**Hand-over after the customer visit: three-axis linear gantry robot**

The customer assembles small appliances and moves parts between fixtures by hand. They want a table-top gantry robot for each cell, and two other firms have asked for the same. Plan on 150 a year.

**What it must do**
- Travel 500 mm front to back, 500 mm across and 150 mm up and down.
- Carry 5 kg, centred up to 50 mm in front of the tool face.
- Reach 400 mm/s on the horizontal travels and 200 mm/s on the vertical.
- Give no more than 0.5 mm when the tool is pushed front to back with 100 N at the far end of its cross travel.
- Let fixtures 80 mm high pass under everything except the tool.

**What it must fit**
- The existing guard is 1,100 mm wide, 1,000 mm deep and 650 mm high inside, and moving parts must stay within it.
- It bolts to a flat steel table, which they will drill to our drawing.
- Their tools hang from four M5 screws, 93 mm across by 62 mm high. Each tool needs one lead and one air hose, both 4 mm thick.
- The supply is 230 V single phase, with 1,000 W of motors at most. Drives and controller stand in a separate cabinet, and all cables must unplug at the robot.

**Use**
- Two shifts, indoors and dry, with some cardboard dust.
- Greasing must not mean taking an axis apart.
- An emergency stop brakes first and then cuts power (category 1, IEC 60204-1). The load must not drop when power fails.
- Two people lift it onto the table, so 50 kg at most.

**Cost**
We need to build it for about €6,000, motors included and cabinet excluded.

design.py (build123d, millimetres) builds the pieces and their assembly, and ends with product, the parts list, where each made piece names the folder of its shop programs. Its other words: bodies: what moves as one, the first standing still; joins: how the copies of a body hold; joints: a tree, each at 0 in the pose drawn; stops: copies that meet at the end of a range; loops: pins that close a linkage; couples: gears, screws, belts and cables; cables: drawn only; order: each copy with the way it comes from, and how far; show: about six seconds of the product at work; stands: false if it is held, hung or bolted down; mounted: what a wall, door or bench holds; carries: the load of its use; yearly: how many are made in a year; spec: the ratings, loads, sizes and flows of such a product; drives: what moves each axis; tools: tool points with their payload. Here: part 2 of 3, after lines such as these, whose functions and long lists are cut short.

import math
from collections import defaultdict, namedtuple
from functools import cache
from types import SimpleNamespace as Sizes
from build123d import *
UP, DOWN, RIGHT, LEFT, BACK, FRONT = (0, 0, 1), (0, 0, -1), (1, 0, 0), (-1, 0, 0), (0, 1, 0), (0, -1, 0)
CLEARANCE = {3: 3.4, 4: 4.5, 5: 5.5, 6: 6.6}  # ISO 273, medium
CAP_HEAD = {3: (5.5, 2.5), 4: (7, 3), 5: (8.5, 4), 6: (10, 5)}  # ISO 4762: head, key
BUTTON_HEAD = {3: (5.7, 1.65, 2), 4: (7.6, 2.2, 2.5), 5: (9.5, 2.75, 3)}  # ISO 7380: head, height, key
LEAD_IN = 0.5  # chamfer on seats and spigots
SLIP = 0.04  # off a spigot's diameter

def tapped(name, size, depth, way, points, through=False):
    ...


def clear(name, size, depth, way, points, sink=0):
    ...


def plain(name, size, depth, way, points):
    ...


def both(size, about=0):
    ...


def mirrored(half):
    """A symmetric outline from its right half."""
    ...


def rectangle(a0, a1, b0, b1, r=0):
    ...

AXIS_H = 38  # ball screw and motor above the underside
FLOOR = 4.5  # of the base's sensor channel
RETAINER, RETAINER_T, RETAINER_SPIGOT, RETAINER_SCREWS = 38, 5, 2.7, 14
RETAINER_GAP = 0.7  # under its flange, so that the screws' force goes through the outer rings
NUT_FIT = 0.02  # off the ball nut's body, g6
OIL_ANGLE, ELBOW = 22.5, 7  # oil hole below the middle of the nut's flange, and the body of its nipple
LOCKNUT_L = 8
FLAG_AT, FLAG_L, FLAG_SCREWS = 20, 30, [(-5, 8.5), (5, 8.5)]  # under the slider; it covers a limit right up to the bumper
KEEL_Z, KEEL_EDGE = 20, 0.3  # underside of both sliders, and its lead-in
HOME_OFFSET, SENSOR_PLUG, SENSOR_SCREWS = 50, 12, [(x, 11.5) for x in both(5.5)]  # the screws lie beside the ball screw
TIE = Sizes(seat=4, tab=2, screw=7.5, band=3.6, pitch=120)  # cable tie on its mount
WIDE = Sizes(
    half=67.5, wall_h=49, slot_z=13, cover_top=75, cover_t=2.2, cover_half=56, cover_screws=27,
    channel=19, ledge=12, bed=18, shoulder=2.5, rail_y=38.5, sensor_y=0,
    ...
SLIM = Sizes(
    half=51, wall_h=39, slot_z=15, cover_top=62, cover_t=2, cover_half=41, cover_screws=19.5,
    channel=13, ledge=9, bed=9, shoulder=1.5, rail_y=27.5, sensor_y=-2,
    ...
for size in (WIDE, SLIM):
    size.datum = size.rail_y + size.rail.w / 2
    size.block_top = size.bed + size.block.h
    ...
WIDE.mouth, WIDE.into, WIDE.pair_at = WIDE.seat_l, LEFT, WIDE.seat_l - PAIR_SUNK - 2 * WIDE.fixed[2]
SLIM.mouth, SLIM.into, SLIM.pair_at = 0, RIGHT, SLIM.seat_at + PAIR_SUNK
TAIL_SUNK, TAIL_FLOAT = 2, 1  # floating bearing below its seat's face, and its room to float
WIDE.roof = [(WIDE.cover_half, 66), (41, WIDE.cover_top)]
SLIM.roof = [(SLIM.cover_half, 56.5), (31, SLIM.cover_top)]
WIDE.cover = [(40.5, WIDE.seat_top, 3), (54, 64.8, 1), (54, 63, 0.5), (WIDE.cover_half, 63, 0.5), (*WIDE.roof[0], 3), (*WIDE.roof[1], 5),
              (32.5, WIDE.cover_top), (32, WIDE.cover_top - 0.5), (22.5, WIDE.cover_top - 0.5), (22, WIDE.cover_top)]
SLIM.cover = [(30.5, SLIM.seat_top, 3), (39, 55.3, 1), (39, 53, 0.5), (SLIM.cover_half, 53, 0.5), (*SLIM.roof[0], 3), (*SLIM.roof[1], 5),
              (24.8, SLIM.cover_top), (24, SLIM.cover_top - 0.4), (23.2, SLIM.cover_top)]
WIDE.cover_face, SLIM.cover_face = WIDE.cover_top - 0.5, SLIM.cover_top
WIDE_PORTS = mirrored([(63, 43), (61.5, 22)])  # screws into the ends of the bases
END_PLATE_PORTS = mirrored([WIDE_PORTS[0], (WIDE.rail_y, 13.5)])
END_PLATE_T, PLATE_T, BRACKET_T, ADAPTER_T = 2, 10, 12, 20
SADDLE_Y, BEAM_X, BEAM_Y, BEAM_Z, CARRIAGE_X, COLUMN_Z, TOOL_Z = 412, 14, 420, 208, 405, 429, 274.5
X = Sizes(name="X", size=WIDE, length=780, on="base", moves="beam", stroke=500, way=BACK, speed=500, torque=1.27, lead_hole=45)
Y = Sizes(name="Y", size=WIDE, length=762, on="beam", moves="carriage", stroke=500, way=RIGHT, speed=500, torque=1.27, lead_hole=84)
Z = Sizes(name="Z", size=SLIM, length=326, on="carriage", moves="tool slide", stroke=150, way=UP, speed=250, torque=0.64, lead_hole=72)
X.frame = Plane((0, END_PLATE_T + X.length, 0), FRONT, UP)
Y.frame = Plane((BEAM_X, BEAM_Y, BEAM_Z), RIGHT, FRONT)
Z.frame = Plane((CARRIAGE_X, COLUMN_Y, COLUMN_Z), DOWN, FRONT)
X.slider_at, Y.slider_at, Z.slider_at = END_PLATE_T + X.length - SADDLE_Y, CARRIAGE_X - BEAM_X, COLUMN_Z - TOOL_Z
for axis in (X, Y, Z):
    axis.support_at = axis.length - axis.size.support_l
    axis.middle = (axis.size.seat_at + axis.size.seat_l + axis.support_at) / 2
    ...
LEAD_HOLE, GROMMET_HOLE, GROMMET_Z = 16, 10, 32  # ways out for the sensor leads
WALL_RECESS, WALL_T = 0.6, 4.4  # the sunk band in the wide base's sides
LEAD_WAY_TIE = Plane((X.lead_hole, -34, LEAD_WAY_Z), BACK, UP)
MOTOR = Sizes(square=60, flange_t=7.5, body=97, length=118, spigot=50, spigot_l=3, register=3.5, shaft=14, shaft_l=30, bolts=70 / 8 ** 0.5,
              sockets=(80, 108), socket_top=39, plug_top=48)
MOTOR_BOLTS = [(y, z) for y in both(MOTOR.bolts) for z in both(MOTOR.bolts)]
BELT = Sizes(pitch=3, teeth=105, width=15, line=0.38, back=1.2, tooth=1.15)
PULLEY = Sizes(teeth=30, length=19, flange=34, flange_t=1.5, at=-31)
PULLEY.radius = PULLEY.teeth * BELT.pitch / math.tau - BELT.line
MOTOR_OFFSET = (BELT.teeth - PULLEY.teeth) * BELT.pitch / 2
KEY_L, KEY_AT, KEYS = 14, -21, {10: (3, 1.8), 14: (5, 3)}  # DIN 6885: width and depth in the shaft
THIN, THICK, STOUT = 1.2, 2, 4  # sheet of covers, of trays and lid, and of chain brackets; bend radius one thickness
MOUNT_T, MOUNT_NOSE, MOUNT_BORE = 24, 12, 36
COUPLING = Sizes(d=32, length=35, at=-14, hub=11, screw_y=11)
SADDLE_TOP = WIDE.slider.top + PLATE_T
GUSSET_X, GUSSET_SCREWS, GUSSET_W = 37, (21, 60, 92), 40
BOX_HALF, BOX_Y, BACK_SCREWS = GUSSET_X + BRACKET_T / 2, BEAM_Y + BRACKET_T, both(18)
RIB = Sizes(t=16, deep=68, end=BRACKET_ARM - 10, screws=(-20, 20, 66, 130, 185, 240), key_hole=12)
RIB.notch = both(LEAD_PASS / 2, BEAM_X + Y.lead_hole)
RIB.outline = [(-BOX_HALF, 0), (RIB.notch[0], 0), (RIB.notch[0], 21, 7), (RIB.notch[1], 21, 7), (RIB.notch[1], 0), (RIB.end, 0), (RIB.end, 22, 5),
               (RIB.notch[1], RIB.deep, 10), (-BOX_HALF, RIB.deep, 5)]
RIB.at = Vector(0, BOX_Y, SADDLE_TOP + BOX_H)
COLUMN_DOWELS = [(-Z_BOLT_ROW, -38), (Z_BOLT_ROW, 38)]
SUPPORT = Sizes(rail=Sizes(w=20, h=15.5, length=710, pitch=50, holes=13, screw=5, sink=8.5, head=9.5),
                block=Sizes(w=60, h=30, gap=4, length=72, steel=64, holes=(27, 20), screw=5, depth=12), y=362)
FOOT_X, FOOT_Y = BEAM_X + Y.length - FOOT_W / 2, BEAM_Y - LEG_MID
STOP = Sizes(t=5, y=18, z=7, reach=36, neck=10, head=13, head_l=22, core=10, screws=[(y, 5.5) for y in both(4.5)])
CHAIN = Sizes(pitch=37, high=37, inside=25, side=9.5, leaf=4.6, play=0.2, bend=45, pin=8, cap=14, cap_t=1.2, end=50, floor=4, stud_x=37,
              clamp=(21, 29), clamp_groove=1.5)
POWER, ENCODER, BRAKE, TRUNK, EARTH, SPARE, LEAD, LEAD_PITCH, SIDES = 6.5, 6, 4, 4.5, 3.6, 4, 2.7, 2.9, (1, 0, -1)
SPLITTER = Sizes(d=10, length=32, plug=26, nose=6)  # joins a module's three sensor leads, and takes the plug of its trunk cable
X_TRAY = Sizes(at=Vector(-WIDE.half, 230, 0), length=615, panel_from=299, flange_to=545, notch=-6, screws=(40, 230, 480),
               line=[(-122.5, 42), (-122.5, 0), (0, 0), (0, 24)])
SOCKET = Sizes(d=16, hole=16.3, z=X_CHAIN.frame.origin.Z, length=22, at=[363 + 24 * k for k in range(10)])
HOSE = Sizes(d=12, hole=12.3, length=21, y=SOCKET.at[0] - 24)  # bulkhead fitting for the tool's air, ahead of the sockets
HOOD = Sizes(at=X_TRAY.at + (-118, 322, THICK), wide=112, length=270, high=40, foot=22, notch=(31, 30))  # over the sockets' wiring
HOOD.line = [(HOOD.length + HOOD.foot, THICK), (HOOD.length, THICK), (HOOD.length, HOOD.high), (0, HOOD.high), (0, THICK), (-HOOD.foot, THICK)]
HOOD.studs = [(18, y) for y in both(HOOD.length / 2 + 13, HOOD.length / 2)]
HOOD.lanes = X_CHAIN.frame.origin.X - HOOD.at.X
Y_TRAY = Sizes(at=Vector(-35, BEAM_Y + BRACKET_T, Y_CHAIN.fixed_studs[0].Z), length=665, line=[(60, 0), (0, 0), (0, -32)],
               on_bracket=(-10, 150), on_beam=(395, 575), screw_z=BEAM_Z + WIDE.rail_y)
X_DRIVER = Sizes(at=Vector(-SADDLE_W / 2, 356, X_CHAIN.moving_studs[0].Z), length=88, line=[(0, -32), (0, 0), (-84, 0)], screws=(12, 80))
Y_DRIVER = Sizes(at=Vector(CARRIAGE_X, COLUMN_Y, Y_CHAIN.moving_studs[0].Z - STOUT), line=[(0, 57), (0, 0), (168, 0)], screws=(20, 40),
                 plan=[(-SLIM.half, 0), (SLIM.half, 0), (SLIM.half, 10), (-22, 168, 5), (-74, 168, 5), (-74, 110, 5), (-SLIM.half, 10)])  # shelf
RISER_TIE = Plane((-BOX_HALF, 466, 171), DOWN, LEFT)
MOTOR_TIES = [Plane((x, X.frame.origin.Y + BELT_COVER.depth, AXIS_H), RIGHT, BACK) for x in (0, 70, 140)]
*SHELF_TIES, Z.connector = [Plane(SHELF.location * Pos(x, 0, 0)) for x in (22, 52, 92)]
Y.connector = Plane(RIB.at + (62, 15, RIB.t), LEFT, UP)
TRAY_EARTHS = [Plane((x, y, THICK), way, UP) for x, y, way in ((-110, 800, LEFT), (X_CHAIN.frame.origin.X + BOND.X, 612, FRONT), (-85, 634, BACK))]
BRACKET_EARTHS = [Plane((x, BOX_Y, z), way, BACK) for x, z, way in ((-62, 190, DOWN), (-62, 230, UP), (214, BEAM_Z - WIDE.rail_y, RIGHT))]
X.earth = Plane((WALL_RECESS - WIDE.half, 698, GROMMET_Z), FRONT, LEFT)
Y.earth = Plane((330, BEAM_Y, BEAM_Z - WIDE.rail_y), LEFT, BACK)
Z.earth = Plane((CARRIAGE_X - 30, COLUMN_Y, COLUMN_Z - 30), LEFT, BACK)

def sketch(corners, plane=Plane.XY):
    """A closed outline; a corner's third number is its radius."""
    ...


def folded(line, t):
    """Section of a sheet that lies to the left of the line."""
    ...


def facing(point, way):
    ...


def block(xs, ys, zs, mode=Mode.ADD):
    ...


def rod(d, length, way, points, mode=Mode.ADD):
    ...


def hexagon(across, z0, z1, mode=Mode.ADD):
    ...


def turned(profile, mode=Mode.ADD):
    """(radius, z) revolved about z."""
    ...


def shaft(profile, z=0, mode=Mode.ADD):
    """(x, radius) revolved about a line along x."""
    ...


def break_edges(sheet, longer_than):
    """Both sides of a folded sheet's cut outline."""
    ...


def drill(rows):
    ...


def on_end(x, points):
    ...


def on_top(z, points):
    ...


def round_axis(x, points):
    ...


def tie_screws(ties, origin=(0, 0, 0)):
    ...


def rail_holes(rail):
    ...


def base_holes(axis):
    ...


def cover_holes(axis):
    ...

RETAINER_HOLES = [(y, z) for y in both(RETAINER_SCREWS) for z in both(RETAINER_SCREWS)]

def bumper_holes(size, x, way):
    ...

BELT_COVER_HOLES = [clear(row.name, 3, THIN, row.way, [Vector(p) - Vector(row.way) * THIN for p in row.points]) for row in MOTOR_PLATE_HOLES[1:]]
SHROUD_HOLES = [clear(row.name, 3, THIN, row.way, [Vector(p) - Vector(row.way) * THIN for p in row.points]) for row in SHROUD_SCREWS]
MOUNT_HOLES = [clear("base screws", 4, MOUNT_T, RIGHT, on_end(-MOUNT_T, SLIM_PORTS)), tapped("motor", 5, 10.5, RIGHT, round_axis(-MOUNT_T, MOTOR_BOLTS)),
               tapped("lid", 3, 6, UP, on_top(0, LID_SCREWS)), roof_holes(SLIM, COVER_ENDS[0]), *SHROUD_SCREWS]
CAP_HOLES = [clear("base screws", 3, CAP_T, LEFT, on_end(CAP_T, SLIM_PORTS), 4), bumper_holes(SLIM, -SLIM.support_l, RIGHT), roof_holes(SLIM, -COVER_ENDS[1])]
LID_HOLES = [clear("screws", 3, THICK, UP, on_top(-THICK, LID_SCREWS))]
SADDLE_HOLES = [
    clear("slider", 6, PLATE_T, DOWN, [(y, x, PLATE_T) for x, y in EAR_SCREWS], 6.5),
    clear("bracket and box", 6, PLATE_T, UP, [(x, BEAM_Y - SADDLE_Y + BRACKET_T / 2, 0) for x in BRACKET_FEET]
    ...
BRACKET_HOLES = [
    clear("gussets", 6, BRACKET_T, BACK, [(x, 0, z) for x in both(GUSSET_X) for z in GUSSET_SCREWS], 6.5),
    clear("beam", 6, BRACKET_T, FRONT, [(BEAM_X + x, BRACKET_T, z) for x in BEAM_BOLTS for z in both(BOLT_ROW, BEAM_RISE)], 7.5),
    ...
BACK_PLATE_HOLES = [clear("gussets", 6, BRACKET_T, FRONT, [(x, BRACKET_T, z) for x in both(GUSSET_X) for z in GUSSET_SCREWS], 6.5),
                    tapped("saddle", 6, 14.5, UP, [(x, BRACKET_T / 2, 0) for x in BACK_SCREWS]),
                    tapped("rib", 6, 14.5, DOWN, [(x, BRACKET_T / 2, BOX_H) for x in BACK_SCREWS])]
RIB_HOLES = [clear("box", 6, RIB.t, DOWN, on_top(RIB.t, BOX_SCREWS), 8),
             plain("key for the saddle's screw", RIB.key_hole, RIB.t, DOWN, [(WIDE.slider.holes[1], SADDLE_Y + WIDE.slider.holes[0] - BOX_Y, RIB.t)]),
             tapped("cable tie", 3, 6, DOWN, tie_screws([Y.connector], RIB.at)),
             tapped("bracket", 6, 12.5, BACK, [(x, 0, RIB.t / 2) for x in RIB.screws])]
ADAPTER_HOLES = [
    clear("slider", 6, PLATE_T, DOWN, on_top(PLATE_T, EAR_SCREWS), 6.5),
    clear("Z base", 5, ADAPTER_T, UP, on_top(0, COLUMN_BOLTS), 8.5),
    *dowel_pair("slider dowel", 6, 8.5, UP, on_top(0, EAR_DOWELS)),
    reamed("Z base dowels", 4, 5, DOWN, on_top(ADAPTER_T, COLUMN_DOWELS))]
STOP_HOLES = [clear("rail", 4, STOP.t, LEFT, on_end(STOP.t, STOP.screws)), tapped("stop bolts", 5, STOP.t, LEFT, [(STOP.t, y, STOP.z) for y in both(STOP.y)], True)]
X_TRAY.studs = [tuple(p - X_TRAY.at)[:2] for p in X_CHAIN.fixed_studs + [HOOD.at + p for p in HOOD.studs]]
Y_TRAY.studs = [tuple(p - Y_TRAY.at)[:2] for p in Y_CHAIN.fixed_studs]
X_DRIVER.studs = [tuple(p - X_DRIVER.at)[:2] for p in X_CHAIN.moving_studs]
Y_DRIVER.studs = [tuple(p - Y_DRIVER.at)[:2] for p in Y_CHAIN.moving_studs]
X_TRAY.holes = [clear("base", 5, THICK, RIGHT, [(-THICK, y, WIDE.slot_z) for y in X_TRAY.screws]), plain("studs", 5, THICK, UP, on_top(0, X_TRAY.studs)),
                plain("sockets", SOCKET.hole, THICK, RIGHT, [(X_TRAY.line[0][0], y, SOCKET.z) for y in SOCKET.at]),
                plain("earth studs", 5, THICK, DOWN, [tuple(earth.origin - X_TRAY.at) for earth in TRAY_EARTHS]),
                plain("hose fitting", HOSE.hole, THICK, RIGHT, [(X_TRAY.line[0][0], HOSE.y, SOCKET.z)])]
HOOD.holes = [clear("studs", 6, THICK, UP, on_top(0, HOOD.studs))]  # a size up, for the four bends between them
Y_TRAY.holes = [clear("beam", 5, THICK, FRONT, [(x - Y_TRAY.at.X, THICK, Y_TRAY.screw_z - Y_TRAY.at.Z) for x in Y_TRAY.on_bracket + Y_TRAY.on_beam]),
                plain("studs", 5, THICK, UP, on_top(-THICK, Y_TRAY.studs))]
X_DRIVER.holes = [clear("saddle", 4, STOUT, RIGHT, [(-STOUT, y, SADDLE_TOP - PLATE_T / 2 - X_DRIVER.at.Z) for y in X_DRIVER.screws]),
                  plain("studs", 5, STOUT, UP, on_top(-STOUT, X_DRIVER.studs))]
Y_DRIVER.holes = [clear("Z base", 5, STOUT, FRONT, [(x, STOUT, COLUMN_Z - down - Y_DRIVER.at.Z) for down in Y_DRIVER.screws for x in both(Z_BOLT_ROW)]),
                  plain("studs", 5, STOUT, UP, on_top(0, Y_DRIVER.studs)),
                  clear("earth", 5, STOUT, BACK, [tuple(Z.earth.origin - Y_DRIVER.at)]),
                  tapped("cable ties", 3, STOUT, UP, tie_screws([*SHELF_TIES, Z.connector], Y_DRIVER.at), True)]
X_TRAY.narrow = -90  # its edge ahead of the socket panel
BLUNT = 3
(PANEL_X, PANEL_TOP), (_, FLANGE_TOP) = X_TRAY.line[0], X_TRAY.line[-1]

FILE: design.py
X_TRAY.corners = [(0, 0, FLANGE_TOP, BLUNT), (0, X_TRAY.flange_to, FLANGE_TOP, BLUNT), (X_TRAY.notch, X_TRAY.flange_to, 0), (X_TRAY.notch, X_TRAY.length, 0, BLUNT),
                  (PANEL_X, X_TRAY.length, PANEL_TOP, BLUNT), (PANEL_X, X_TRAY.panel_from, PANEL_TOP, BLUNT), (X_TRAY.narrow, X_TRAY.panel_from, 0),
                  (X_TRAY.narrow, 0, 0, BLUNT)]
Y_TRAY.corners = [(x, *Y_TRAY.line[end], BLUNT) for end, x, _ in rectangle(0, -1, 0, Y_TRAY.length)]
X_DRIVER.corners = [(X_DRIVER.line[end][0], y, X_DRIVER.line[end][1], BLUNT) for end, y, _ in rectangle(0, -1, 0, X_DRIVER.length)]
Y_DRIVER.corners = [(x, *Y_DRIVER.line[0], BLUNT) for x in both(SLIM.half)]


def round_corners(sheet, corners):
    spots = [Vector(corner[:3]) for corner in corners if corner[3:]]
    fillet([min((edge for edge in sheet.edges() if edge.distance_to(spot) < 1e-4), key=lambda edge: edge.length) for spot in spots], BLUNT)


def make_x_tray():
    """Carries the fixed end of the X chain; its outer flange is the socket panel."""
    with BuildPart() as tray:
        extrude(sketch(folded(X_TRAY.line, THICK), Plane.XZ), -X_TRAY.length)
        block((PANEL_X, X_TRAY.narrow), (0, X_TRAY.panel_from), (0, PANEL_TOP), Mode.SUBTRACT)
        block((X_TRAY.notch, 0), (X_TRAY.flange_to, X_TRAY.length), (0, FLANGE_TOP), Mode.SUBTRACT)  # room for the belt cover
        round_corners(tray, X_TRAY.corners)
        break_edges(tray, longer_than=THICK)
        drill(X_TRAY.holes)
    return tray.part


def make_socket_hood():
    """With the tray it makes a closed box behind the sockets; the notch in each end holds a cable entry."""
    with BuildPart() as hood:
        extrude(sketch(folded(HOOD.line, THICK), Plane.YZ), HOOD.wide)
        block(both(HOOD.notch[0], HOOD.lanes), (-HOOD.foot, HOOD.length + HOOD.foot), (0, HOOD.notch[1]), Mode.SUBTRACT)
        break_edges(hood, longer_than=THICK)
        drill(HOOD.holes)
    return hood.part


def make_y_tray():
    with BuildPart() as tray:
        extrude(sketch(folded(Y_TRAY.line, THICK), Plane.YZ), Y_TRAY.length)
        round_corners(tray, Y_TRAY.corners)
        break_edges(tray, longer_than=THICK)
        drill(Y_TRAY.holes)
    return tray.part


def make_x_chain_bracket():
    with BuildPart() as bracket:
        extrude(sketch(folded(X_DRIVER.line, STOUT), Plane.XZ), -X_DRIVER.length)
        round_corners(bracket, X_DRIVER.corners)
        drill(X_DRIVER.holes)
    return bracket.part


def make_y_chain_bracket():
    with BuildPart() as bracket:
        extrude(sketch(Y_DRIVER.plan), Y_DRIVER.line[0][1])
        extrude(sketch(folded(Y_DRIVER.line, STOUT), Plane.YZ), 2 * SLIM.half, both=True, mode=Mode.INTERSECT)
        round_corners(bracket, Y_DRIVER.corners)
        drill(Y_DRIVER.holes)
    return bracket.part


# ---------------------------------------------------------------- bought: guides, ball screws, bearings


def rail_section(rail, play=0):
    half, h = rail.w / 2 + play, rail.h
    return mirrored([(half - 0.5, 0), (half, 0.5), (half, 0.42 * h), (half - 0.1 * h, 0.52 * h), (half - 0.1 * h, 0.66 * h),
                     (half, 0.76 * h), (half, h - 0.8 + play), (half - 0.8, h + play)])


def make_rail(guide):
    rail = guide.rail
    with BuildPart() as part:
        extrude(sketch(rail_section(rail), Plane.YZ), rail.length / 2, both=True)
        with Locations(*[(x, 0, rail.h) for x in rail_holes(rail)]):
            CounterBoreHole(CLEARANCE[rail.screw] / 2, rail.head / 2, rail.sink)
        if guide is SUPPORT:
            drill(RAIL_ENDS)
    return part.part


RAIL_ENDS = [tapped("stop plate", 4, 9, way, on_end(-way[0] * SUPPORT.rail.length / 2, STOP.screws)) for way in (LEFT, RIGHT)]
WIPER_TOP, WIPER_T, WIPER_SCREWS = 19, (SUPPORT.block.length - SUPPORT.block.steel) / 2, mirrored([(19.5, 10)])
NIPPLE_Z = 18.5  # above the rail's foot
WIPER_HOLES = clear("screws", 3, WIPER_T, LEFT, on_end(SUPPORT.block.length / 2, WIPER_SCREWS), 2)


def block_holes(guide):
    b = guide.block
    ends = [tapped("wiper", 3, 5, way, on_end(-way[0] * b.steel / 2, WIPER_SCREWS)) for way in (LEFT, RIGHT) if guide is SUPPORT]
    if guide is WIDE:
        ends.append(tapped("grease nipple", 4, 5, LEFT, [(b.length / 2, 0, NIPPLE_Z)], True))
    return [tapped("top", b.screw, b.depth, DOWN, [(x, y, b.h) for x in both(b.holes[0]) for y in both(b.holes[1])], True), *ends]


def make_block(guide):
    b = guide.block
    with BuildPart() as part:
        extrude(sketch(rectangle(*both(b.w / 2), b.gap, b.h, 0.6), Plane.YZ), b.steel / 2, both=True)
        if guide is SUPPORT:
            block(both(b.length / 2), both(b.w / 2 - 0.6), (WIPER_TOP, b.h))
        else:
            block(both(b.length / 2), both(b.w / 2 - 0.6), (b.gap, b.h - 0.6))  # end caps with their wipers
        if guide is SLIM:  # this size has an oil hole in each end cap
            drill([plain("oil hole", 2, 5, way, [(-way[0] * b.length / 2, 0, b.h - 2.5)]) for way in (LEFT, RIGHT)])
        extrude(sketch(rail_section(guide.rail, 0.03), Plane.YZ), b.length, both=True, mode=Mode.SUBTRACT)
        drill(block_holes(guide))
    return part.part


def make_wiper():
    b = SUPPORT.block
    with BuildPart() as wiper:
        extrude(sketch(mirrored([(b.w / 2 - 0.6, b.gap - 1, 4), (b.w / 2 - 0.6, WIPER_TOP)]), Plane.YZ.offset(b.steel / 2)), WIPER_T)
        extrude(sketch(rail_section(SUPPORT.rail, 0.1), Plane.YZ), b.length, mode=Mode.SUBTRACT)
        drill([WIPER_HOLES])
    return wiper.part


def locknut_at(size):
    return size.pair_at - size.screw.spacer - LOCKNUT_L


def keyway(d):
    width, depth = KEYS[d]
    with BuildSketch(Plane.XY.offset(d / 2 - depth)) as slot:
        with Locations((KEY_AT, 0)):
            SlotOverall(KEY_L, width)
    return slot.sketch


def make_key(d):
    with BuildPart() as key:
        extrude(keyway(d), KEYS[d][0])
    return key.part


def make_ball_screw(axis):
    """Bought with its ends machined; its ball track is drawn as rings."""
    size, s = axis.size, axis.size.screw
    thread, start, end = locknut_at(size) - 1, size.pair_at + 2 * size.fixed[2], axis.support_at + TAIL_SUNK
    clip, (groove, clip_t, _) = end + size.floating[2], CIRCLIPS[s.tail]
    r, track = s.d / 2, s.d / 10
    rings = [(start + s.lead * k + dx, r - dr) for k in range(1, int((end - start - 3) / s.lead) + 1) for dx, dr in ((-track, 0), (0, track), (track, 0))]
    with BuildPart() as screw:
        shaft([(s.tip, 0), (s.tip, s.drive / 2 - LEAD_IN), (s.tip + LEAD_IN, s.drive / 2), (thread, s.drive / 2), (thread, s.journal / 2 - LEAD_IN),
               (thread + LEAD_IN, s.journal / 2), (start, s.journal / 2), (start, r), *rings, (end, r), (end, s.tail / 2), (clip, s.tail / 2), (clip, groove / 2),
               (clip + clip_t + 0.05, groove / 2), (clip + clip_t + 0.05, s.tail / 2), (clip + 3, s.tail / 2), (clip + 3 + LEAD_IN, s.tail / 2 - LEAD_IN),
               (clip + 3 + LEAD_IN, 0)])
        if size is WIDE:
            extrude(keyway(s.drive), s.drive, mode=Mode.SUBTRACT)
    return screw.part


def oil_hole(size):
    """In the rim of the nut's flange; x points to the slider's end."""
    out = Vector(BACK).rotate(Axis.X, -OIL_ANGLE)
    return Plane(out * size.nut.flange / 2 - (size.nut.flange_t / 2, 0, 0), LEFT, out)


def nut_holes(size):
    return [tapped("oil hole", 6, 6, tuple(-oil_hole(size).z_dir), [tuple(oil_hole(size).origin)], True)]


def make_ball_nut(size):
    nut = size.nut
    with BuildPart() as part:
        with BuildSketch(Plane.YZ):
            Circle(nut.flange / 2)
            Rectangle(nut.flange, nut.flats, mode=Mode.INTERSECT)
            with Locations(*size.nut_screws, *[(y, 0) for y in both(nut.circle / 2)]):
                Circle(CLEARANCE[nut.screw] / 2, mode=Mode.SUBTRACT)
        extrude(amount=-nut.flange_t)
        rod(nut.d - NUT_FIT, nut.length - nut.flange_t, RIGHT, [(0, 0, 0)])
        chamfer(part.edges().group_by(Axis.X)[-1], LEAD_IN)
        rod(size.screw.d + 0.1, nut.length, RIGHT, [(-nut.flange_t, 0, 0)], Mode.SUBTRACT)
        drill(nut_holes(size))
        rod(2, nut.flange / 2, -oil_hole(size).z_dir, [oil_hole(size).origin], Mode.SUBTRACT)
    return part.part


NIPPLE_THREAD = 4


def make_nut_nipple():
    with BuildPart() as nipple:
        block(both(ELBOW / 2), both(ELBOW / 2), (0, ELBOW))
        rod(6, NIPPLE_THREAD, DOWN, [(0, 0, 0)])
        shaft([(0, 0), (0, 2.2), (5.5, 2.2), (7, 3.3, 1), (10, 1.8), (10, 0)], ELBOW / 2)
        rod(2, NIPPLE_THREAD + ELBOW - 2, UP, [(0, 0, -NIPPLE_THREAD)], Mode.SUBTRACT)
        rod(1.5, 10, RIGHT, [(0, 0, ELBOW / 2)], Mode.SUBTRACT)
    return nipple.part


def make_block_nipple(at):
    """It reaches from the block at this place to the slider's end."""
    tip = int((WIDE.slider.length - WIDE.block.length) / 2 - abs(at))
    with BuildPart() as nipple:
        turned([(0, -NIPPLE_THREAD), (2, -NIPPLE_THREAD), (2, 0), (1.5, 0), (1.5, tip - 2.8), (2.3, tip - 1.8, 0.6), (1.2, tip), (0, tip)])
        hexagon(5, 0, tip - 3.3)
        Hole(0.6)
    return nipple.part


def make_ring(bearing, outer):
    """A bearing's inner ring, or its outer ring in one with balls and seals."""
    bore, outside, width = bearing
    split = (bore + 0.32 * (outside - bore)) / 2
    rim = outside / 2 - 0.16 * (outside - bore)
    with BuildPart() as ring:
        if outer:
            turned([(split + 0.05, 0.3), (rim, 0.3), (rim, 0), (outside / 2, 0), (outside / 2, width), (rim, width), (rim, width - 0.3), (split + 0.05, width - 0.3)])
        else:
            turned(rectangle(bore / 2, split, 0, width))
    return ring.part


CIRCLIPS = {10: (9.6, 1, 13.4), 8: (7.6, 0.8, 11)}  # DIN 471: groove, thickness, outside


def make_circlip(d):
    groove, t, outside = CIRCLIPS[d]
    with BuildPart() as clip:
        turned(rectangle(groove / 2, outside / 2, 0, t))
        block((0, outside), both(0.8), (0, t), Mode.SUBTRACT)
    return clip.part


def locknut_holes(size):
    return [tapped("set screw", 3, (size.screw.square - size.screw.journal) / 2 + 0.3, LEFT, [(size.screw.square / 2, 0, LOCKNUT_L / 2)], True)]


def make_locknut(size):
    with BuildPart() as nut:
        extrude(sketch(rectangle(*both(size.screw.square / 2), *both(size.screw.square / 2), 3)), LOCKNUT_L)
        Hole(size.screw.journal / 2)
        drill(locknut_holes(size))
    return nut.part


BUMPER_STUD = 6


def make_bumper(size):
    b = size.bumper
    with BuildPart() as bumper:
        turned([(0, -BUMPER_STUD), (b.stud / 2, -BUMPER_STUD), (b.stud / 2, 0), (b.d / 2, 0), (b.d / 2, b.h, 1), (0, b.h)])
    return bumper.part


def make_stop_bolt():
    with BuildPart() as bolt:
        rod(5, STOP.t + STOP.neck, UP, [(0, 0, -STOP.t)])
        hexagon(8, STOP.neck, STOP.reach - STOP.head_l)
        rod(5, STOP.core, UP, [(0, 0, STOP.reach - STOP.head_l)])
    return bolt.part


def make_stop_head():
    with BuildPart() as head:
        turned([(0, STOP.core - STOP.head_l), (2.52, STOP.core - STOP.head_l), (2.52, -STOP.head_l), (STOP.head / 2, -STOP.head_l, 1), (STOP.head / 2, 0, 1.5), (0, 0)])
    return head.part


# ---------------------------------------------------------------- bought: motors and transmission


def motor_section(x):
    """Square, with bevelled shoulders, and its corners hollowed for the flange screws."""
    half = MOTOR.square / 2
    quarter = [(half, 11), (half - 1.2, 17.5, 1), (half - 3, 19.5), (19.5, 19.5, 5.2), (19.5, half - 3), (17.5, half - 1.2, 1), (11, half)]
    turns = [(1, 0), (0, 1), (-1, 0), (0, -1)]
    return sketch([(a * c - b * s, a * s + b * c, *r) for c, s in turns for a, b, *r in quarter], Plane.YZ.offset(x))


@cache
def make_motor():
    half = MOTOR.square / 2
    with BuildPart() as motor:
        extrude(sketch(rectangle(*both(half), *both(half), 4), Plane.YZ), MOTOR.flange_t)
        extrude(motor_section(0), MOTOR.body)
        with BuildSketch(Plane.YZ.offset(MOTOR.flange_t), Plane.YZ.offset(MOTOR.body - 6)):  # seams of the end shields
            Rectangle(MOTOR.square, MOTOR.square)
            Rectangle(MOTOR.square - 3, MOTOR.square - 3, mode=Mode.SUBTRACT)
        extrude(amount=0.6, mode=Mode.SUBTRACT)
        rod(MOTOR.spigot - SLIP, MOTOR.spigot_l, LEFT, [(0, 0, 0)])
        chamfer(motor.edges().group_by(Axis.X)[0], LEAD_IN)
        shaft([(-MOTOR.spigot_l, 0), (-MOTOR.spigot_l, MOTOR.shaft / 2 + 0.05), (MOTOR.body - 4, MOTOR.shaft / 2 + 0.05), (MOTOR.body - 4, 0)], mode=Mode.SUBTRACT)
        drill([clear("flange", 5, MOTOR.flange_t, RIGHT, on_end(0, MOTOR_BOLTS))])
    return motor.part


def plug_section(play=0):
    """One corner is cut off as a key."""
    x, z = 6 + play, 9 + play
    return [(-x, -z), (x, -z), (x, z - 3), (x - 3, z), (-x, z)]


@cache
def make_encoder():
    """The motor's rear cap, with the sockets for power and encoder."""
    half = MOTOR.square / 2
    with BuildPart() as cap:
        extrude(motor_section(MOTOR.body), MOTOR.length - MOTOR.body)
        chamfer(cap.edges().group_by(Axis.X)[-1], 0.8)
        block(MOTOR.sockets, (half, half + 3), both(9))
        for x in MOTOR.sockets:
            block(both(9, x), (half, MOTOR.socket_top), both(11.5))
            extrude(sketch(plug_section(0.03), Plane((x, MOTOR.socket_top, 0), RIGHT, FRONT)), 5, mode=Mode.SUBTRACT)
    return cap.part


@cache
def make_plug():
    with BuildPart() as plug:
        extrude(sketch(plug_section(), Plane.XZ), 5)
        extrude(sketch(rectangle(-8, 8, -11, 11, 2), Plane.XZ), MOTOR.socket_top - MOTOR.plug_top)
        chamfer(plug.edges().group_by(Axis.Y)[-1], 1)
    return plug.part


@cache
def make_rotor(keyed):
    r, tip = MOTOR.shaft / 2, -MOTOR.shaft_l
    with BuildPart() as rotor:
        shaft([(tip, 0), (tip, r - LEAD_IN), (tip + LEAD_IN, r), (MOTOR.body - 4.1, r), (MOTOR.body - 4.1, 0)])
        if keyed:
            extrude(keyway(MOTOR.shaft), MOTOR.shaft, mode=Mode.SUBTRACT)
    return rotor.part


def pulley_holes():
    return [tapped("set screw", 4, PULLEY.radius, FRONT, [(PULLEY.length / 2, PULLEY.radius, 0)], True)]


def make_pulley(bore, flanged):
    width, depth = KEYS[bore]
    with BuildPart() as pulley:
        with BuildSketch(Plane.YZ):
            Circle(PULLEY.radius)
            with PolarLocations(PULLEY.radius - 0.3, PULLEY.teeth):
                Circle(0.95, mode=Mode.SUBTRACT)
        extrude(amount=PULLEY.length)
        if flanged:
            rod(PULLEY.flange, PULLEY.flange_t, RIGHT, [(0, 0, 0), (PULLEY.length - PULLEY.flange_t, 0, 0)])
        rod(bore, PULLEY.length, RIGHT, [(0, 0, 0)], Mode.SUBTRACT)
        block((0, PULLEY.length), both(width / 2), (0, bore / 2 - depth + width + 0.2), Mode.SUBTRACT)
        drill(pulley_holes())
    return pulley.part


def make_belt():
    """The teeth that lie in the pulleys are left off."""
    runs = [(BELT.pitch * k, z) for k in range(3, int(MOTOR_OFFSET / BELT.pitch) - 1) for z in both(PULLEY.radius)]
    with BuildPart() as belt:
        with BuildSketch(Plane.YZ):
            with Locations((MOTOR_OFFSET / 2, 0)):
                SlotCenterToCenter(MOTOR_OFFSET, 2 * (PULLEY.radius + BELT.back))
                SlotCenterToCenter(MOTOR_OFFSET, 2 * PULLEY.radius + 0.04, mode=Mode.SUBTRACT)
            with Locations(*runs):
                SlotOverall(2 * BELT.tooth, 1.7, rotation=90)
        extrude(amount=BELT.width / 2, both=True)
    return belt.part


COUPLING_SCREWS = [(x, COUPLING.screw_y) for x in (COUPLING.hub / 2, COUPLING.length - COUPLING.hub / 2)]
COUPLING_HOLES = [clear("clamp", 3, 16, DOWN, on_top(16, COUPLING_SCREWS), 12), tapped("clamp", 3, 14, DOWN, on_top(0, COUPLING_SCREWS), True)]


def make_coupling():
    r, hub, length = COUPLING.d / 2, COUPLING.hub, COUPLING.length
    with BuildPart() as coupling:
        shaft([(0, MOTOR.shaft / 2), (0, r, 0.5), (length, r, 0.5), (length, SLIM.screw.drive / 2), (length - hub, SLIM.screw.drive / 2), (length - hub, MOTOR.shaft / 2)])
        rod(MOTOR.shaft + 1, length - 2 * hub, RIGHT, [(hub, 0, 0)], Mode.SUBTRACT)  # clear of the shafts' ends
        for k in range(5):  # cuts from either side leave the flexing beams
            block(both(0.4, length / 2 + 3 * (k - 2)), (-10, r) if k % 2 == 0 else (-r, 10), both(r), Mode.SUBTRACT)
        for ends in ((0, hub + 0.5), (length - hub - 0.5, length)):  # clamp slits
            block(ends, (0, r), both(0.5), Mode.SUBTRACT)
        drill(COUPLING_HOLES)
    return coupling.part


# ---------------------------------------------------------------- bought: chains and electrics


def chain_leaf(pivot, way):
    """One leaf of a link's side: round about its own pivot, hollow round the next, with a stop face toward the bend."""
    r, p = CHAIN.high / 2, CHAIN.pitch
    with BuildSketch() as leaf:
        add(sketch([(pivot + way * x, z) for x, z in ((0, -r), (p - 7, -r), (p - 7, 0), (p - 12.5, 13.5), (p - 8, r), (0, r))]))
        with Locations((pivot, 0)):
            Circle(r)
        with Locations((pivot + way * p, 0)):
            Circle(r + CHAIN.play, mode=Mode.SUBTRACT)
    return leaf.sketch


def chain_sides(wide, inner, outer, pivots):
    for leaf, start, end in ((inner, 0, CHAIN.leaf), (inner - (inner - outer), 0, CHAIN.side), (outer, CHAIN.leaf + CHAIN.play, CHAIN.side)):
        for offset in (wide / 2 + start, -wide / 2 - end):
            extrude([Plane.XZ.offset(offset) * face for face in leaf.faces()], end - start, dir=FRONT)
    rod(CHAIN.pin, wide + 2 * CHAIN.side, BACK, [(x, -wide / 2 - CHAIN.side, 0) for x in pivots], Mode.SUBTRACT)
    for way in (FRONT, BACK):
        rod(CHAIN.cap, CHAIN.cap_t, way, [(0, -way[1] * (wide / 2 + CHAIN.side), 0)], Mode.SUBTRACT)


def make_chain_link(chain):
    """Its outer crossbar snaps open to take the cables; it is drawn in one with the sides."""
    with BuildPart() as link:
        chain_sides(chain.wide, chain_leaf(CHAIN.pitch, -1), chain_leaf(0, 1), (0, CHAIN.pitch))
        for side in (-1, 1):
            block(both(5, CHAIN.pitch / 2), both(chain.wide / 2), (side * CHAIN.inside / 2, side * CHAIN.high / 2))
        with Locations(*[(10, y, z) for y in both(chain.wide / 2 + CHAIN.side) for z in both(10)]):
            Box(6, 2, 1.5, mode=Mode.SUBTRACT)  # slots for the blade that levers the crossbars open
    return link.part


def make_chain_end(chain, way):
    """The fixed end (way -1) goes between a link's leaves, the moving end (1) over them."""
    r = CHAIN.high / 2
    taper = [(12, -r), (CHAIN.end, 3), (CHAIN.end, r)]
    with BuildSketch() as eye:
        add(sketch([(way * x, way * z) for x, z in ((0, -r), *taper, (0, r))]))
        Circle(r)
    with BuildSketch() as cheek:
        add(sketch([(way * x, way * z) for x, z in ((12.5, -13.5), (8, -r), *taper, (8, r), (12.5, 13.5))]))
        Circle(r + CHAIN.play, mode=Mode.SUBTRACT)
    with BuildPart() as end:
        chain_sides(chain.wide, *(cheek.sketch, eye.sketch)[::way], (0,))
        block((way * 20, way * CHAIN.end), both(chain.wide / 2), (way * r, way * (r - CHAIN.floor)))
        block([way * x for x in CHAIN.clamp], both(chain.wide / 2 + CHAIN.clamp_groove), (-way * r, way * (r - CHAIN.floor)), Mode.SUBTRACT)
        drill([clear("studs", 5, CHAIN.high, DOWN, [(way * CHAIN.stud_x, y, r) for y in chain.stud_y])])
    return end.part


def make_cable_clamp(chain):
    """Elastic strain relief in the grooves of a chain's end, as it closes round the cables."""
    half, (start, end) = chain.wide / 2 + CHAIN.clamp_groove, CHAIN.clamp
    with BuildPart() as clamp:
        block(CHAIN.clamp, both(half), (-7, CHAIN.high / 2 - CHAIN.floor))
        block(CHAIN.clamp, (5 - half, half), both(0.15), Mode.SUBTRACT)
        for wire in chain.wires:
            rod(wire.d, end - start, RIGHT, [(start, getattr(wire, chain.axis.name), 0)], Mode.SUBTRACT)
    return clamp.part


def make_cable_entry(wires):
    """Slit rubber block; its lips go either side of the hood's wall."""
    (half, high), z = HOOD.notch, SOCKET.z - THICK
    with BuildPart() as entry:
        block(both(half), both(4), (0, high))
        for side in (-1, 1):
            block(both(half + 3), (side * THICK / 2, side * 4), (6, high + 3))
        block((5 - half, half + 3), both(4), both(0.15, z), Mode.SUBTRACT)
        for wire in wires:
            rod(wire.d, 8, BACK, [(wire.X, -4, z)], Mode.SUBTRACT)
    return entry.part


def make_tie(wide, high, stuck=False):
    """A cable tie round a bundle of this section, in one with its screwed or self-adhesive mount."""
    with BuildPart() as tie:
        block(both(4), both(4.5), (0, TIE.seat - 0.1))
        if stuck:
            block(both(12.5), both(12.5), (0, TIE.tab))
        else:
            block((0, TIE.screw + 4), both(4.5), (0, TIE.tab))
            drill([clear("screw", 3, TIE.tab, UP, [(TIE.screw, 0, 0)])])
        with BuildSketch(Plane.YZ):
            with Locations((0, TIE.seat + high / 2)):
                for more, mode in ((2, Mode.ADD), (0, Mode.SUBTRACT)):
                    if wide > high:
                        SlotOverall(wide + more, high + more, mode=mode)
                    else:
                        Circle((high + more) / 2, mode=mode)
        extrude(amount=TIE.band / 2, both=True)
    return tie.part


def keyed_nose(play, mode):
    with BuildSketch(Plane.YZ.offset(SPLITTER.length / 2)) as nose:
        Circle(3 + play)
        with Locations((0, 3)):
            Rectangle(1.5 - 2 * play, 2 - 2 * play, mode=Mode.SUBTRACT)
    extrude(nose.sketch, -SPLITTER.nose, mode=mode)


def make_splitter():
    start, end = both(SPLITTER.length / 2)
    with BuildPart() as splitter:
        shaft([(start, 0), (start, SPLITTER.d / 2, 0.5), (end, SPLITTER.d / 2, 0.5), (end, 0)])
        keyed_nose(0.03, Mode.SUBTRACT)
    return splitter.part

def make_trunk_plug():
    start, end = SPLITTER.length / 2, SPLITTER.length / 2 + SPLITTER.plug
    with BuildPart() as plug:
        shaft([(start, 0), (start, SPLITTER.d / 2, 0.5), (end - 8, SPLITTER.d / 2), (end, TRUNK / 2 + 0.8), (end, 0)])
        keyed_nose(0, Mode.ADD)
    return plug.part


@cache
def make_chain_pin():
    with BuildPart() as pin:
        turned([(0, -CHAIN.side), (CHAIN.pin / 2 - 0.03, -CHAIN.side), (CHAIN.pin / 2 - 0.03, -CHAIN.cap_t), (CHAIN.cap / 2, -CHAIN.cap_t), (CHAIN.cap / 2, 0.3), (0, 0.3)])
    return pin.part


def sensor_plug_section(play=0):
    """One corner is cut off as a key."""
    y, low, high = 3 + play, 0.9 - play, 4.1 + play
    return sketch([(-y, low), (y, low), (y, high - 1), (y - 1, high), (-y, high)], Plane.YZ.offset(-SENSOR_PLUG))


def make_sensor_plug():
    with BuildPart() as plug:
        extrude(sensor_plug_section(), 8)
    return plug.part


def make_sensor():
    with BuildPart() as sensor:
        block(both(3), both(6.7), (0, 12))
        block(both(9), (5, 14), (0, 2))
        block(both(3), both(3), (5.5, 12), Mode.SUBTRACT)
        block((-8, -3), both(4.2), (0, 5))
        extrude(sensor_plug_section(0.03), 8, mode=Mode.SUBTRACT)
        drill([clear("screws", 3, 2, UP, on_top(0, SENSOR_SCREWS))])
    return sensor.part


def make_socket(code):
    """Round panel socket; the angle between the two keys in its mouth is its code."""
    r = SOCKET.d / 2
    with BuildPart() as socket:
        turned([(0, -2), (6.3, -2), (6.3, -10), (r, -10), (r, -2), (10, -2), (10, 0), (r, 0), (r, 8), (7, 8), (7, SOCKET.length, 1), (0, SOCKET.length)])
        with Locations(Rot(0, 0, 0), Rot(0, 0, code)):
            block((5.3, 6.5), both(1), (-10, -2))
    return socket.part


def make_hose_fitting():
    """A hose pushes into either end, up to the step in the bore."""
    r, bore = HOSE.d / 2, SPARE / 2
    with BuildPart() as fitting:
        turned([(bore, -10), (5, -10), (5, -2), (8, -2), (8, 0), (r, 0), (r, 8), (5, 8), (5, HOSE.length), (bore, HOSE.length),
                (bore, 9), (1.2, 9), (1.2, 2), (bore, 2)])
    return fitting.part


def make_panel_nut(d):
    with BuildPart() as nut:
        hexagon(d + 3, 0, 3)
        Hole(d / 2)
    return nut.part


LUG_L, LUG_Z, LUG_T, WASHER_T = 14, 2.4, 1, 1


def make_earth_lug():
    with BuildPart() as lug:
        rod(10, LUG_T, UP, [(0, 0, 0)])
        block((0, LUG_L - 5), both(1.5), (0, LUG_T))
        rod(EARTH + 1.6, 6, LEFT, [(LUG_L, 0, LUG_Z)])
        rod(EARTH + 0.1, 4, LEFT, [(LUG_L, 0, LUG_Z)], Mode.SUBTRACT)
        Hole(2.65)
    return lug.part


def make_grommet(hole, bore, wall):
    r, nose = hole / 2, -wall - 1.5
    with BuildPart() as grommet:
        turned([(bore / 2, nose), (r - 0.3, nose), (r + 0.5, -wall), (r, -wall), (r, 0), (r + 1.5, 0), (r + 1.5, 2, 1), (bore / 2, 2)])
    return grommet.part


# ---------------------------------------------------------------- bought: fasteners


def make_cap_screw(d, length):
    head, key = CAP_HEAD[d]
    with BuildPart() as screw:
        turned([(0, -length), (0.38 * d, -length), (d / 2, 0.12 * d - length), (d / 2, 0), (head / 2, 0), (head / 2, 0.9 * d), (0.45 * head, d), (0, d)])
        hexagon(key, 0.45 * d, d, Mode.SUBTRACT)
    return screw.part


def make_button_screw(d, length):
    head, high, key = BUTTON_HEAD[d]
    with BuildPart() as screw:
        turned([(0, -length), (0.38 * d, -length), (d / 2, 0.12 * d - length), (d / 2, 0), (head / 2, 0), (head / 2, 0.15 * high),
                (0.4 * head, 0.7 * high, d / 2), (0.23 * head, high), (0, high)])
        hexagon(key, 0.3 * high, high, Mode.SUBTRACT)
    return screw.part


def make_set_screw(d, length):
    with BuildPart() as screw:
        turned([(0, -length), (0.38 * d, -length), (d / 2, 0.12 * d - length), (d / 2, 0), (0, 0)])
        hexagon(d / 2, -0.4 * d, 0, Mode.SUBTRACT)
    return screw.part


def make_nut(locking):
    with BuildPart() as nut:
        hexagon(8, 0, 4.7)
        turned([(2.5, 0), (4, 0), (4.7, 0.5), (4.7, 4.2), (4, 4.7), (2.5, 4.7)], Mode.INTERSECT)
        if locking:
            turned([(2.5, 4.7), (3.75, 4.7), (3.2, 6.2), (2.5, 6.2)])
    return nut.part


def make_square_nut():
    with BuildPart() as nut:
        block(both(4), both(4), (0, 4))
        Hole(2.5)
    return nut.part


def make_flange_nut():
    with BuildPart() as nut:
        turned([(0, 0), (5.9, 0), (5.9, 1), (3.9, 1.8), (0, 1.8)])
        hexagon(8, 0, 5)
        Hole(2.5)
    return nut.part


def make_lock_washer(d):
    with BuildPart() as washer:
        with BuildSketch():
            Circle(d)
            Circle(d / 2 + 0.15, mode=Mode.SUBTRACT)
            with PolarLocations(d, 8):
                Rectangle(0.44 * d, 1.2, mode=Mode.SUBTRACT)
        extrude(amount=WASHER_T)
    return washer.part


def make_dowel(d, length):
    with BuildPart() as dowel:
        rod(d, length, UP, [(0, 0, 0)])
        chamfer(dowel.edges().filter_by(GeomType.CIRCLE), d / 10)
    return dowel.part


def make_stud():
    """Self-clinching; its ribbed head, which is pressed flush into the sheet, is left off."""
    with BuildPart() as stud:
        rod(5, 15, UP, [(0, 0, 0)])
        chamfer(stud.edges().group_by(Axis.Z)[-1], 0.6)
    return stud.part


# ---------------------------------------------------------------- where each copy goes, and in which order

PLACES, BODIES, JOINS = defaultdict(list), defaultdict(list, base=[]), []


class Bench:
    """Steps of assembly, given in one frame: each places copies, gives them to a body, and says how they come in."""

    def __init__(self, name, body, frame=Plane.XY):
        self.name, self.body, self.frame, self.steps = name, body, frame, []

    def world(self, way):
        return [round(v, 6) + 0 for v in self.frame.from_local_coords(tuple(way)) - self.frame.origin]

    def place(self, piece, places, body=None):
        first = len(PLACES[piece]) + 1
        PLACES[piece] += [self.frame.location * place for place in places]
        names = [f"{piece}-{first + k}" for k in range(len(places))]
        BODIES[body or self.body] += names
        return names

    def bring(self, names, way=None, travel=80):
        self.steps.append({"put": names, **({"from": self.world(way), "travel": travel} if way else {})})
        return names

    def put(self, piece, places, way=None, travel=80, body=None):
        return self.bring(self.place(piece, places, body), way, travel)

    def push(self, piece, points, way, travel=60, body=None):
        """Round pieces that stand on the points and come in along their own axis."""
        return self.put(piece, [facing(point, way) for point in points], way, travel, body)

    def screw(self, piece, holes, at=(0, 0, 0), body=None):
        """A screw in each hole of a row, of a piece that stands at the given place."""
        way = Vector(holes.way)
        return self.push(piece, [Vector(at) + Vector(p) + way * holes.sink for p in holes.points], tuple(-way), holes.depth + 20, body)

    def press(self, piece, points, way, into, body=None):
        JOINS.extend([name, into, "press"] for name in self.push(piece, points, way, body=body))

    def tie(self, piece, frames, body=None):
        """Cable ties that face the same way, each with the screw of its mount."""
        up = frames[0].z_dir
        names = self.put(piece, [frame.location for frame in frames], up, 20, body)
        self.push("Button screw M3x6", [Vector(p) + up * TIE.tab for p in tie_screws(frames)], up, 20, body)
        return names

    def connect(self, axis):
        """The splitter of a module's sensors, in its tie."""
        tie, = self.tie("Connector tie", [axis.connector])
        axis.splitter = Plane(axis.connector.location * Pos(0, 0, TIE.seat + SPLITTER.d / 2))
        JOINS.append([tie, *self.put("Sensor splitter", [axis.splitter.location], axis.splitter.x_dir, 25), "tie"])

    def bond(self, screw, d, points, way):
        """Screws on toothed washers, which cut through the anodising."""
        self.push("Toothed lock washer" if d == 5 else f"Toothed lock washer M{d}", points, way, 20)
        self.push(screw, [Vector(p) + Vector(way) * WASHER_T for p in points], way, 40)

    def earth(self, frames, fastener="Button screw M5x8"):
        for piece, high in (("Toothed lock washer", 0), ("Earth lug", WASHER_T), (fastener, WASHER_T + LUG_T)):
            self.put(piece, [frame.offset(high).location for frame in frames], frames[0].z_dir, 20)

    def aside(self, name, body=None):
        return Bench(name, body or self.body, self.frame)

    def fit(self, group, way=None, travel=100, **more):
        self.steps.append({"group": group.name, "steps": group.steps})
        self.bring(["@" + group.name], way, travel)
        self.steps[-1].update(more)


def on_axis(x):
    return facing((x, 0, AXIS_H), RIGHT)


def fit_bearing(bench, axis, name, x, way):
    bench.bring(bench.place(f"{name} outer ring", [on_axis(x)], axis.on) + bench.place(f"{name} inner ring", [on_axis(x)], f"{axis.name} screw"), way)


def piece_of(axis, name):
    """X and Y share their pieces."""
    return f"Z {name}" if axis is Z else name.capitalize()


def fit_bumpers(bench, axis, x, way):
    axis.bumpers.append(bench.push(piece_of(axis, "bumper"), bumper_holes(axis.size, x, way).points, way, 20)[0])


def spindle(axis):
    """Ball screw, slider and bearings."""
    size, turning, at = axis.size, f"{axis.name} screw", axis.slider_at
    bench = Bench(f"{axis.name} spindle", axis.moves, axis.frame)
    bench.bring(bench.place(f"{axis.name} ball screw", [Pos(0, 0, AXIS_H)], turning) + bench.place(f"{axis.name} ball nut", [Pos(at + size.nut_face, 0, AXIS_H)]))
    bench.put("Nut nipple", [Pos(at + size.nut_face, 0, AXIS_H) * oil_hole(size).location], oil_hole(size).z_dir, 15)
    axis.slider, = bench.put(piece_of(axis, "slider"), [Pos(at, 0, 0)], RIGHT, axis.length)
    bench.push(f"Cap screw M{size.nut.screw}x20", round_axis(at + size.nut_face - size.nut.flange_t, size.nut_screws), LEFT)
    bench.put("Flag", [Pos(at + FLAG_AT, size.sensor_y, KEEL_Z)], DOWN)
    bench.push("Button screw M3x6", [(at + FLAG_AT + x, size.sensor_y + y, KEEL_Z - THIN) for x, y in FLAG_SCREWS], DOWN)

    seat, mouth, out = bench.aside(f"{axis.name} fixed seat", axis.on), size.seat_at + size.mouth, tuple(-Vector(size.into))
    seat.put(piece_of(axis, "fixed seat"), [Pos(size.seat_at, 0, 0)])
    for x in (size.pair_at, size.pair_at + size.fixed[2])[::round(out[0])]:
        fit_bearing(seat, axis, piece_of(axis, "thrust bearing"), x, out)
    seat.put(piece_of(axis, "retainer"), [facing((mouth + out[0] * RETAINER_GAP, 0, AXIS_H), size.into)], out)
    seat.push("Button screw M4x12", round_axis(mouth + out[0] * (RETAINER_GAP + RETAINER_T), RETAINER_HOLES), out)
    fit_bumpers(seat, axis, size.seat_at + size.seat_l, RIGHT)
    bench.fit(seat, LEFT)

    nut = locknut_at(size)
    bench.put(piece_of(axis, "spacer"), [on_axis(nut + LOCKNUT_L)], LEFT, body=turning)
    bench.put(piece_of(axis, "locknut"), [Plane((nut, 0, AXIS_H), UP, RIGHT).location], LEFT, body=turning)
    bench.push("Set screw M3x3", [(nut + LOCKNUT_L / 2, 0, AXIS_H + size.screw.journal / 2 + 3)], UP, body=turning)
    fit_bearing(bench, axis, piece_of(axis, "floating bearing"), axis.support_at + TAIL_SUNK, RIGHT)
    clip, = bench.push(piece_of(axis, "circlip"), [(axis.support_at + TAIL_SUNK + size.floating[2], 0, AXIS_H)], RIGHT, body=turning)
    JOINS.append([clip, f"{axis.name} ball screw-1", "snap"])
    if size is WIDE:
        support = bench.aside(f"{axis.name} support seat", axis.on)
        support.put("Support seat", [Pos(axis.support_at, 0, 0)])
        fit_bumpers(support, axis, axis.support_at, LEFT)
        bench.fit(support, RIGHT)
    return bench


def motor(bench, axis, place):
    unit = bench.aside(f"{axis.name} servo")
    unit.bring(unit.place(f"{axis.name} motor", [place]) + unit.place(f"{axis.name} rotor", [place], axis.rotor))
    unit.put(f"{axis.name} encoder", [place], Plane(place).x_dir)
    axis.motor = bench.frame.location * place
    return unit


def belt_drive(bench, axis, turn):
    bench.put("Motor plate", [Pos()], LEFT)
    bench.push("Button screw M5x20", on_end(-PLATE_T, WIDE_PORTS), LEFT)
    bolts = [(MOTOR_OFFSET + y, z) for y, z in MOTOR_BOLTS]
    place = Pos(0, MOTOR_OFFSET, AXIS_H) * Rot(turn, 0, 0)
    bench.fit(motor(bench, axis, place), RIGHT)
    bench.push("Cap screw M5x25", round_axis(MOTOR.flange_t, bolts), RIGHT, 140)
    bench.push("Flange nut M5", round_axis(-PLATE_T, bolts), LEFT)
    axis.pulleys = []
    for name, d, at, body in (("Screw", WIDE.screw.drive, Pos(0, 0, AXIS_H), f"{axis.name} screw"), ("Motor", MOTOR.shaft, place, axis.rotor)):
        own = Plane(at)
        bench.put(f"{name} key", [at], own.z_dir, 15, body)
        axis.pulleys += bench.put(f"{name} pulley", [at * Pos(PULLEY.at, 0, 0)], LEFT, body=body)
        bench.push("Set screw M4x5", [own.from_local_coords((PULLEY.at + PULLEY.length / 2, d / 2 + 5, 0))], own.y_dir, 20, body)
    axis.belt, = bench.bring(bench.place("Belt", [Pos(PULLEY.at + PULLEY.length / 2, 0, AXIS_H)]))
    bench.steps[-1]["in_place"] = "wound"  # endless: hung on the motor's pulley, pushed on to the screw's, and tensioned
    bench.put("Belt cover", [Pos()], LEFT)
    for row in BELT_COVER_HOLES:
        bench.screw("Button screw M3x8", row)


def direct_drive(bench):
    cap = bench.aside("Z lower end")
    cap.put("Z end cap", [Pos(Z.length, 0, 0)])
    fit_bumpers(cap, Z, Z.support_at, LEFT)
    bench.fit(cap, RIGHT)
    bench.screw("Cap screw M3x16", CAP_HOLES[0], (Z.length, 0, 0))
    bench.put("Z motor mount", [Pos()], LEFT)
    bench.screw("Cap screw M4x35", MOUNT_HOLES[0])
    unit, at, clamp = motor(bench, Z, Pos(-MOUNT_T, 0, AXIS_H) * Rot(0, 0, 180) * Rot(-90, 0, 0)), (COUPLING.at, 0, AXIS_H), COUPLING_HOLES[0]
    unit.put("Coupling", [Pos(at)], RIGHT, body=Z.rotor)
    unit.screw("Cap screw M3x10", clamp._replace(points=clamp.points[:1]), at, Z.rotor)
    bench.fit(unit, LEFT)
    bench.push("Cap screw M5x16", round_axis(-MOUNT_T - MOTOR.flange_t, MOTOR_BOLTS), LEFT, 140)
    bench.screw("Cap screw M3x10", clamp._replace(points=clamp.points[1:]), at, Z.rotor)
    JOINS.extend([["Coupling-1", "Z rotor-1", "clamp"], ["Coupling-1", "Z ball screw-1", "clamp"]])


def module(axis):
    size, bench = axis.size, Bench(f"{axis.name} module", axis.on, axis.frame)
    axis.rotor, axis.bumpers = "Z screw" if axis is Z else f"{axis.name} rotor", []
    rails, seats, dowels, sensors = base_holes(axis)[:4]
    base, = bench.put(f"{axis.name} base", [Pos()])
    bench.put("Sensor", [Pos(x, size.sensor_y, FLOOR) for x in axis.sensors], UP)
    bench.push("Button screw M3x6", [(x, y, z + 2) for x, y, z in sensors.points], UP)
    bench.put("Sensor plug", [Pos(x, size.sensor_y, FLOOR) for x in axis.sensors], LEFT, 10)
    bench.tie("Lead tie", axis.ties)
    if axis is X:
        bench.tie("Harness tie", [LEAD_WAY_TIE])
    piece, point, way = ("Wall grommet", (axis.lead_hole, WALL_RECESS - size.half, GROMMET_Z), FRONT) if axis is X else ("Floor grommet", (axis.lead_hole, 0, 0), DOWN)
    JOINS.append([*bench.push(piece, [point], way), base, "snap"])
    bench.put(piece_of(axis, "rail"), [Pos(axis.rail_at, y, size.bed) for y in both(size.rail_y)], UP)
    bench.push("Cap screw M3x10" if axis is Z else "Cap screw M4x16", [(x, y, z + size.rail.h - size.rail.sink) for x, y, z in rails.points], UP)
    for x in size.block.at:  # grease nipples outward
        bench.put(piece_of(axis, "block"), [Pos(axis.slider_at + x, y, size.bed) * Rot(0, 0, 180 * (x < 0)) for y in both(size.rail_y)],
                  RIGHT, axis.length, axis.moves)
    if size is WIDE:
        for piece, x, way in zip(("Long block nipple", "Block nipple"), size.block.at, (LEFT, RIGHT)):
            bench.push(piece, [(axis.slider_at + x + way[0] * size.block.length / 2, y, size.bed + NIPPLE_Z) for y in both(size.rail_y)], way, 15, axis.moves)
    bench.press("Dowel 4x10", [(x, y, z - dowels.depth) for x, y, z in dowels.points], UP, base)
    bench.fit(spindle(axis), UP)
    bench.push("Cap screw M3x25" if axis is Z else "Cap screw M4x16",
               [(axis.slider_at + x, y, size.block_top + size.slider.grip) for x, y in size.block_screws], UP, body=axis.moves)
    bench.push("Cap screw M5x50", [(x, y, z + size.seat_grip) for x, y, z in seats.points], UP, 80)
    if axis is Z:
        direct_drive(bench)
    else:
        belt_drive(bench, axis, 0 if axis is X else -90)
    bench.put(f"{axis.name} cover", [Pos()], UP)
    bench.screw("Button screw M3x8", cover_holes(axis))
    return bench


def studded(piece, sheet, body):
    """A tray or chain bracket with its studs pressed in from below."""
    bench = Bench(f"{piece} with studs", body)
    name, = bench.put(piece, [Pos(sheet.at)])
    JOINS.extend([stud, name, "press"] for stud in bench.put("Stud M5x15", [Pos(sheet.at + p) for p in sheet.holes[1].points], DOWN))
    return bench


def base_axis():
    bench = module(X)
    bench.put("X end plate", [Pos(X.length, 0, 0)], RIGHT)
    bench.push("Button screw M4x10", on_end(X.length + END_PLATE_T, END_PLATE_PORTS), RIGHT)
    bench.frame = Plane.XY
    bench.earth([X.earth])
    JOINS.extend([tie, "Belt cover-1", "glue"] for tie in bench.put("Motor cable tie", [tie.location for tie in MOTOR_TIES], BACK, 20))
    for y in X_TRAY.screws[::-1]:
        bench.put("Slot nut M5", [facing(X_TRAY.at + (2, y, WIDE.slot_z), RIGHT)], FRONT, X.length)
    tray, panel = studded("X tray", X_TRAY, "base"), [X_TRAY.at + p for p in X_TRAY.holes[2].points]
    for point, kind in zip(panel, ("Signal", "Power", "Power", "Signal", *["Sensor"] * 3, "Signal", "Power", "Tool")):
        tray.put(f"{kind} socket", [facing(point, RIGHT)], LEFT)
        tray.push("Socket nut", [point + (THICK, 0, 0)], RIGHT, 30)
    hose = X_TRAY.at + X_TRAY.holes[-1].points[0]
    tray.put("Hose fitting", [facing(hose, RIGHT)], LEFT)
    tray.push("Hose nut", [hose + (THICK, 0, 0)], RIGHT, 30)
    JOINS.extend([stud, "X tray-1", "press"] for stud in tray.put("Earth stud", [earth.offset(-THICK).location for earth in TRAY_EARTHS], DOWN))
    tray.earth(TRAY_EARTHS, "Flange nut M5")
    bench.fit(tray, LEFT)
    bench.screw("Button screw M5x8", X_TRAY.holes[0], X_TRAY.at)
    return bench


def socket_hood():
    bench = Bench("hood with cable entries", "base", Plane(HOOD.at))
    bench.put("Socket hood", [Pos()])
    for piece, y in (("Chain cable entry", THICK / 2), ("Motor cable entry", HOOD.length - THICK / 2)):
        bench.put(piece, [Pos(HOOD.lanes, y, 0)], DOWN, 40)
    return bench


def support_rail():
    bench = Bench("support guide", "base", Plane((FOOT_X, SUPPORT.y, 0), BACK, UP))
    bench.put("Support rail", [Pos()])
    runner, at = bench.aside("support block", "beam"), Pos(FOOT_Y - SUPPORT.y, 0, 0)
    runner.put("Support block", [at])
    for way, place in ((RIGHT, at), (LEFT, at * Rot(0, 0, 180))):
        runner.put("Support wiper", [place], way)
        runner.push("Wiper screw", [Plane(place).from_local_coords((x - WIPER_HOLES.sink, y, z)) for x, y, z in WIPER_HOLES.points], way)
    bench.fit(runner, RIGHT, SUPPORT.rail.length)
    for name, way in (("front", FRONT), ("rear", BACK)):
        bench.frame = Plane((FOOT_X, SUPPORT.y + way[1] * SUPPORT.rail.length / 2, 0), way, UP)
        bench.put("Stop plate", [Pos()], RIGHT)
        bench.screw("Button screw M4x12", STOP_HOLES[0])
        for k, y in enumerate(both(STOP.y)):
            stop = bench.aside(f"{name} stop {k + 1}")
            bolt, = stop.put("Stop bolt", [facing((0, y, STOP.z), LEFT)])
            head, = stop.push("Stop head", [(-STOP.reach, y, STOP.z)], LEFT)
            JOINS.append([head, bolt, "glue"])  # it comes cast on to its bolt
            stop.put("Nut M5", [facing((0, y, STOP.z), LEFT)], RIGHT)
            bench.fit(stop, LEFT, 20)
    return bench


def beam_stand():
    bench = Bench("beam stand", "beam")
    saddle, bracket, back = (0, SADDLE_Y, WIDE.slider.top), (0, BEAM_Y, SADDLE_TOP), (0, BOX_Y + GUSSET_W, SADDLE_TOP)
    bench.put("Beam bracket", [Pos(bracket)])
    bench.press("Dowel 6x14", [Vector(bracket) + p + (0, BRACKET_HOLES[2].depth, 0) for p in BRACKET_HOLES[2].points], FRONT, "Beam bracket-1")
    bench.press("Dowel 6x14", [Vector(bracket) + p + (0, 0, BRACKET_HOLES[6].depth) for p in BRACKET_HOLES[6].points], DOWN, "Beam bracket-1")
    bench.put("Gusset", [Pos(x, BOX_Y, SADDLE_TOP) for x in both(GUSSET_X)], BACK)
    bench.screw("Cap screw M6x16", BRACKET_HOLES[0], bracket)
    bench.put("Back plate", [Pos(back)], BACK)
    bench.screw("Cap screw M6x16", BACK_PLATE_HOLES[0], back)
    bench.put("Saddle", [Pos(saddle)], DOWN)
    bench.screw("Cap screw M6x16", SADDLE_HOLES[1], saddle)
    bench.put("Beam rib", [Pos(RIB.at)], BACK)
    bench.screw("Cap screw M6x16", BRACKET_HOLES[4], bracket)
    bench.screw("Cap screw M6x20", RIB_HOLES[0], RIB.at)
    bench.earth(BRACKET_EARTHS)
    bench.tie("Riser tie", [RISER_TIE])
    bench.fit(studded("X chain bracket", X_DRIVER, "beam"), LEFT)
    bench.bond("Button screw M4x12", 4, [X_DRIVER.at + p for p in X_DRIVER.holes[0].points], LEFT)
    return bench


def column():
    """Z with its shroud, chain bracket and adapter plate."""
    bench = module(Z)
    bench.put("Z shroud lid", [Pos()], DOWN)
    bench.screw("Button screw M3x6", LID_HOLES[0])
    bench.put("Z shroud", [Pos()], UP, 100)
    for row in SHROUD_HOLES:
        bench.screw("Button screw M3x6", row)
    bench.frame, at = Y.frame, Vector(Y.slider_at, 0, WIDE.slider.top)
    plate = bench.aside("adapter with dowels")
    plate.put("Adapter plate", [Pos(at)])
    plate.press("Dowel 4x10", [at + p for p in on_top(ADAPTER_T - ADAPTER_HOLES[-1].depth, COLUMN_DOWELS)], UP, "Adapter plate-1")
    bench.fit(plate, DOWN)
    bench.screw("Cap screw M5x20", ADAPTER_HOLES[1], at)
    bench.frame = Plane.XY
    bench.fit(studded("Y chain bracket", Y_DRIVER, "carriage"), BACK)
    bench.screw("Cap screw M5x12", Y_DRIVER.holes[0], Y_DRIVER.at)
    bench.earth([Z.earth.offset(STOUT)], "Cap screw M5x12")
    bench.tie("Harness tie", SHELF_TIES)
    bench.connect(Z)
    return bench


def root(error, low, high):
    """Where a rising function passes zero."""
    for _ in range(30):
        middle = (low + high) / 2
        low, high = (middle, high) if error(middle) < 0 else (low, middle)
    return middle


def headings(chain, travel=0):
    """The slope of each link as the chain rolls: a flat run, an even bend, and a flat run back."""
    reach = chain.reach + travel * chain.frame.x_dir.dot(Vector(chain.axis.way))

    def slopes(middle, bend):
        return [min(max(90 + (k - middle) * bend, 0), 180) for k in range(chain.links)]

    def span(part, middle, bend):
        return CHAIN.pitch * sum(part(math.radians(slope)) for slope in slopes(middle, bend))

    bend = CHAIN.bend
    for _ in range(4):
        middle = root(lambda m: span(math.cos, m, bend) - reach, 0, chain.links)
        bend = root(lambda b: chain.rise - span(math.sin, middle, b), 30, CHAIN.bend)
    return slopes(middle, bend)


def bends(chain, travel=0):
    slopes = headings(chain, travel)
    return [b - a for a, b in zip([0, *slopes], slopes)]


def pivots(chain):
    """The place of each link, and last that of the moving end."""
    places = [Pos()]
    for bend in bends(chain):
        places[-1] *= Rot(0, -bend, 0)
        places.append(places[-1] * Pos(CHAIN.pitch, 0, 0))
    return places
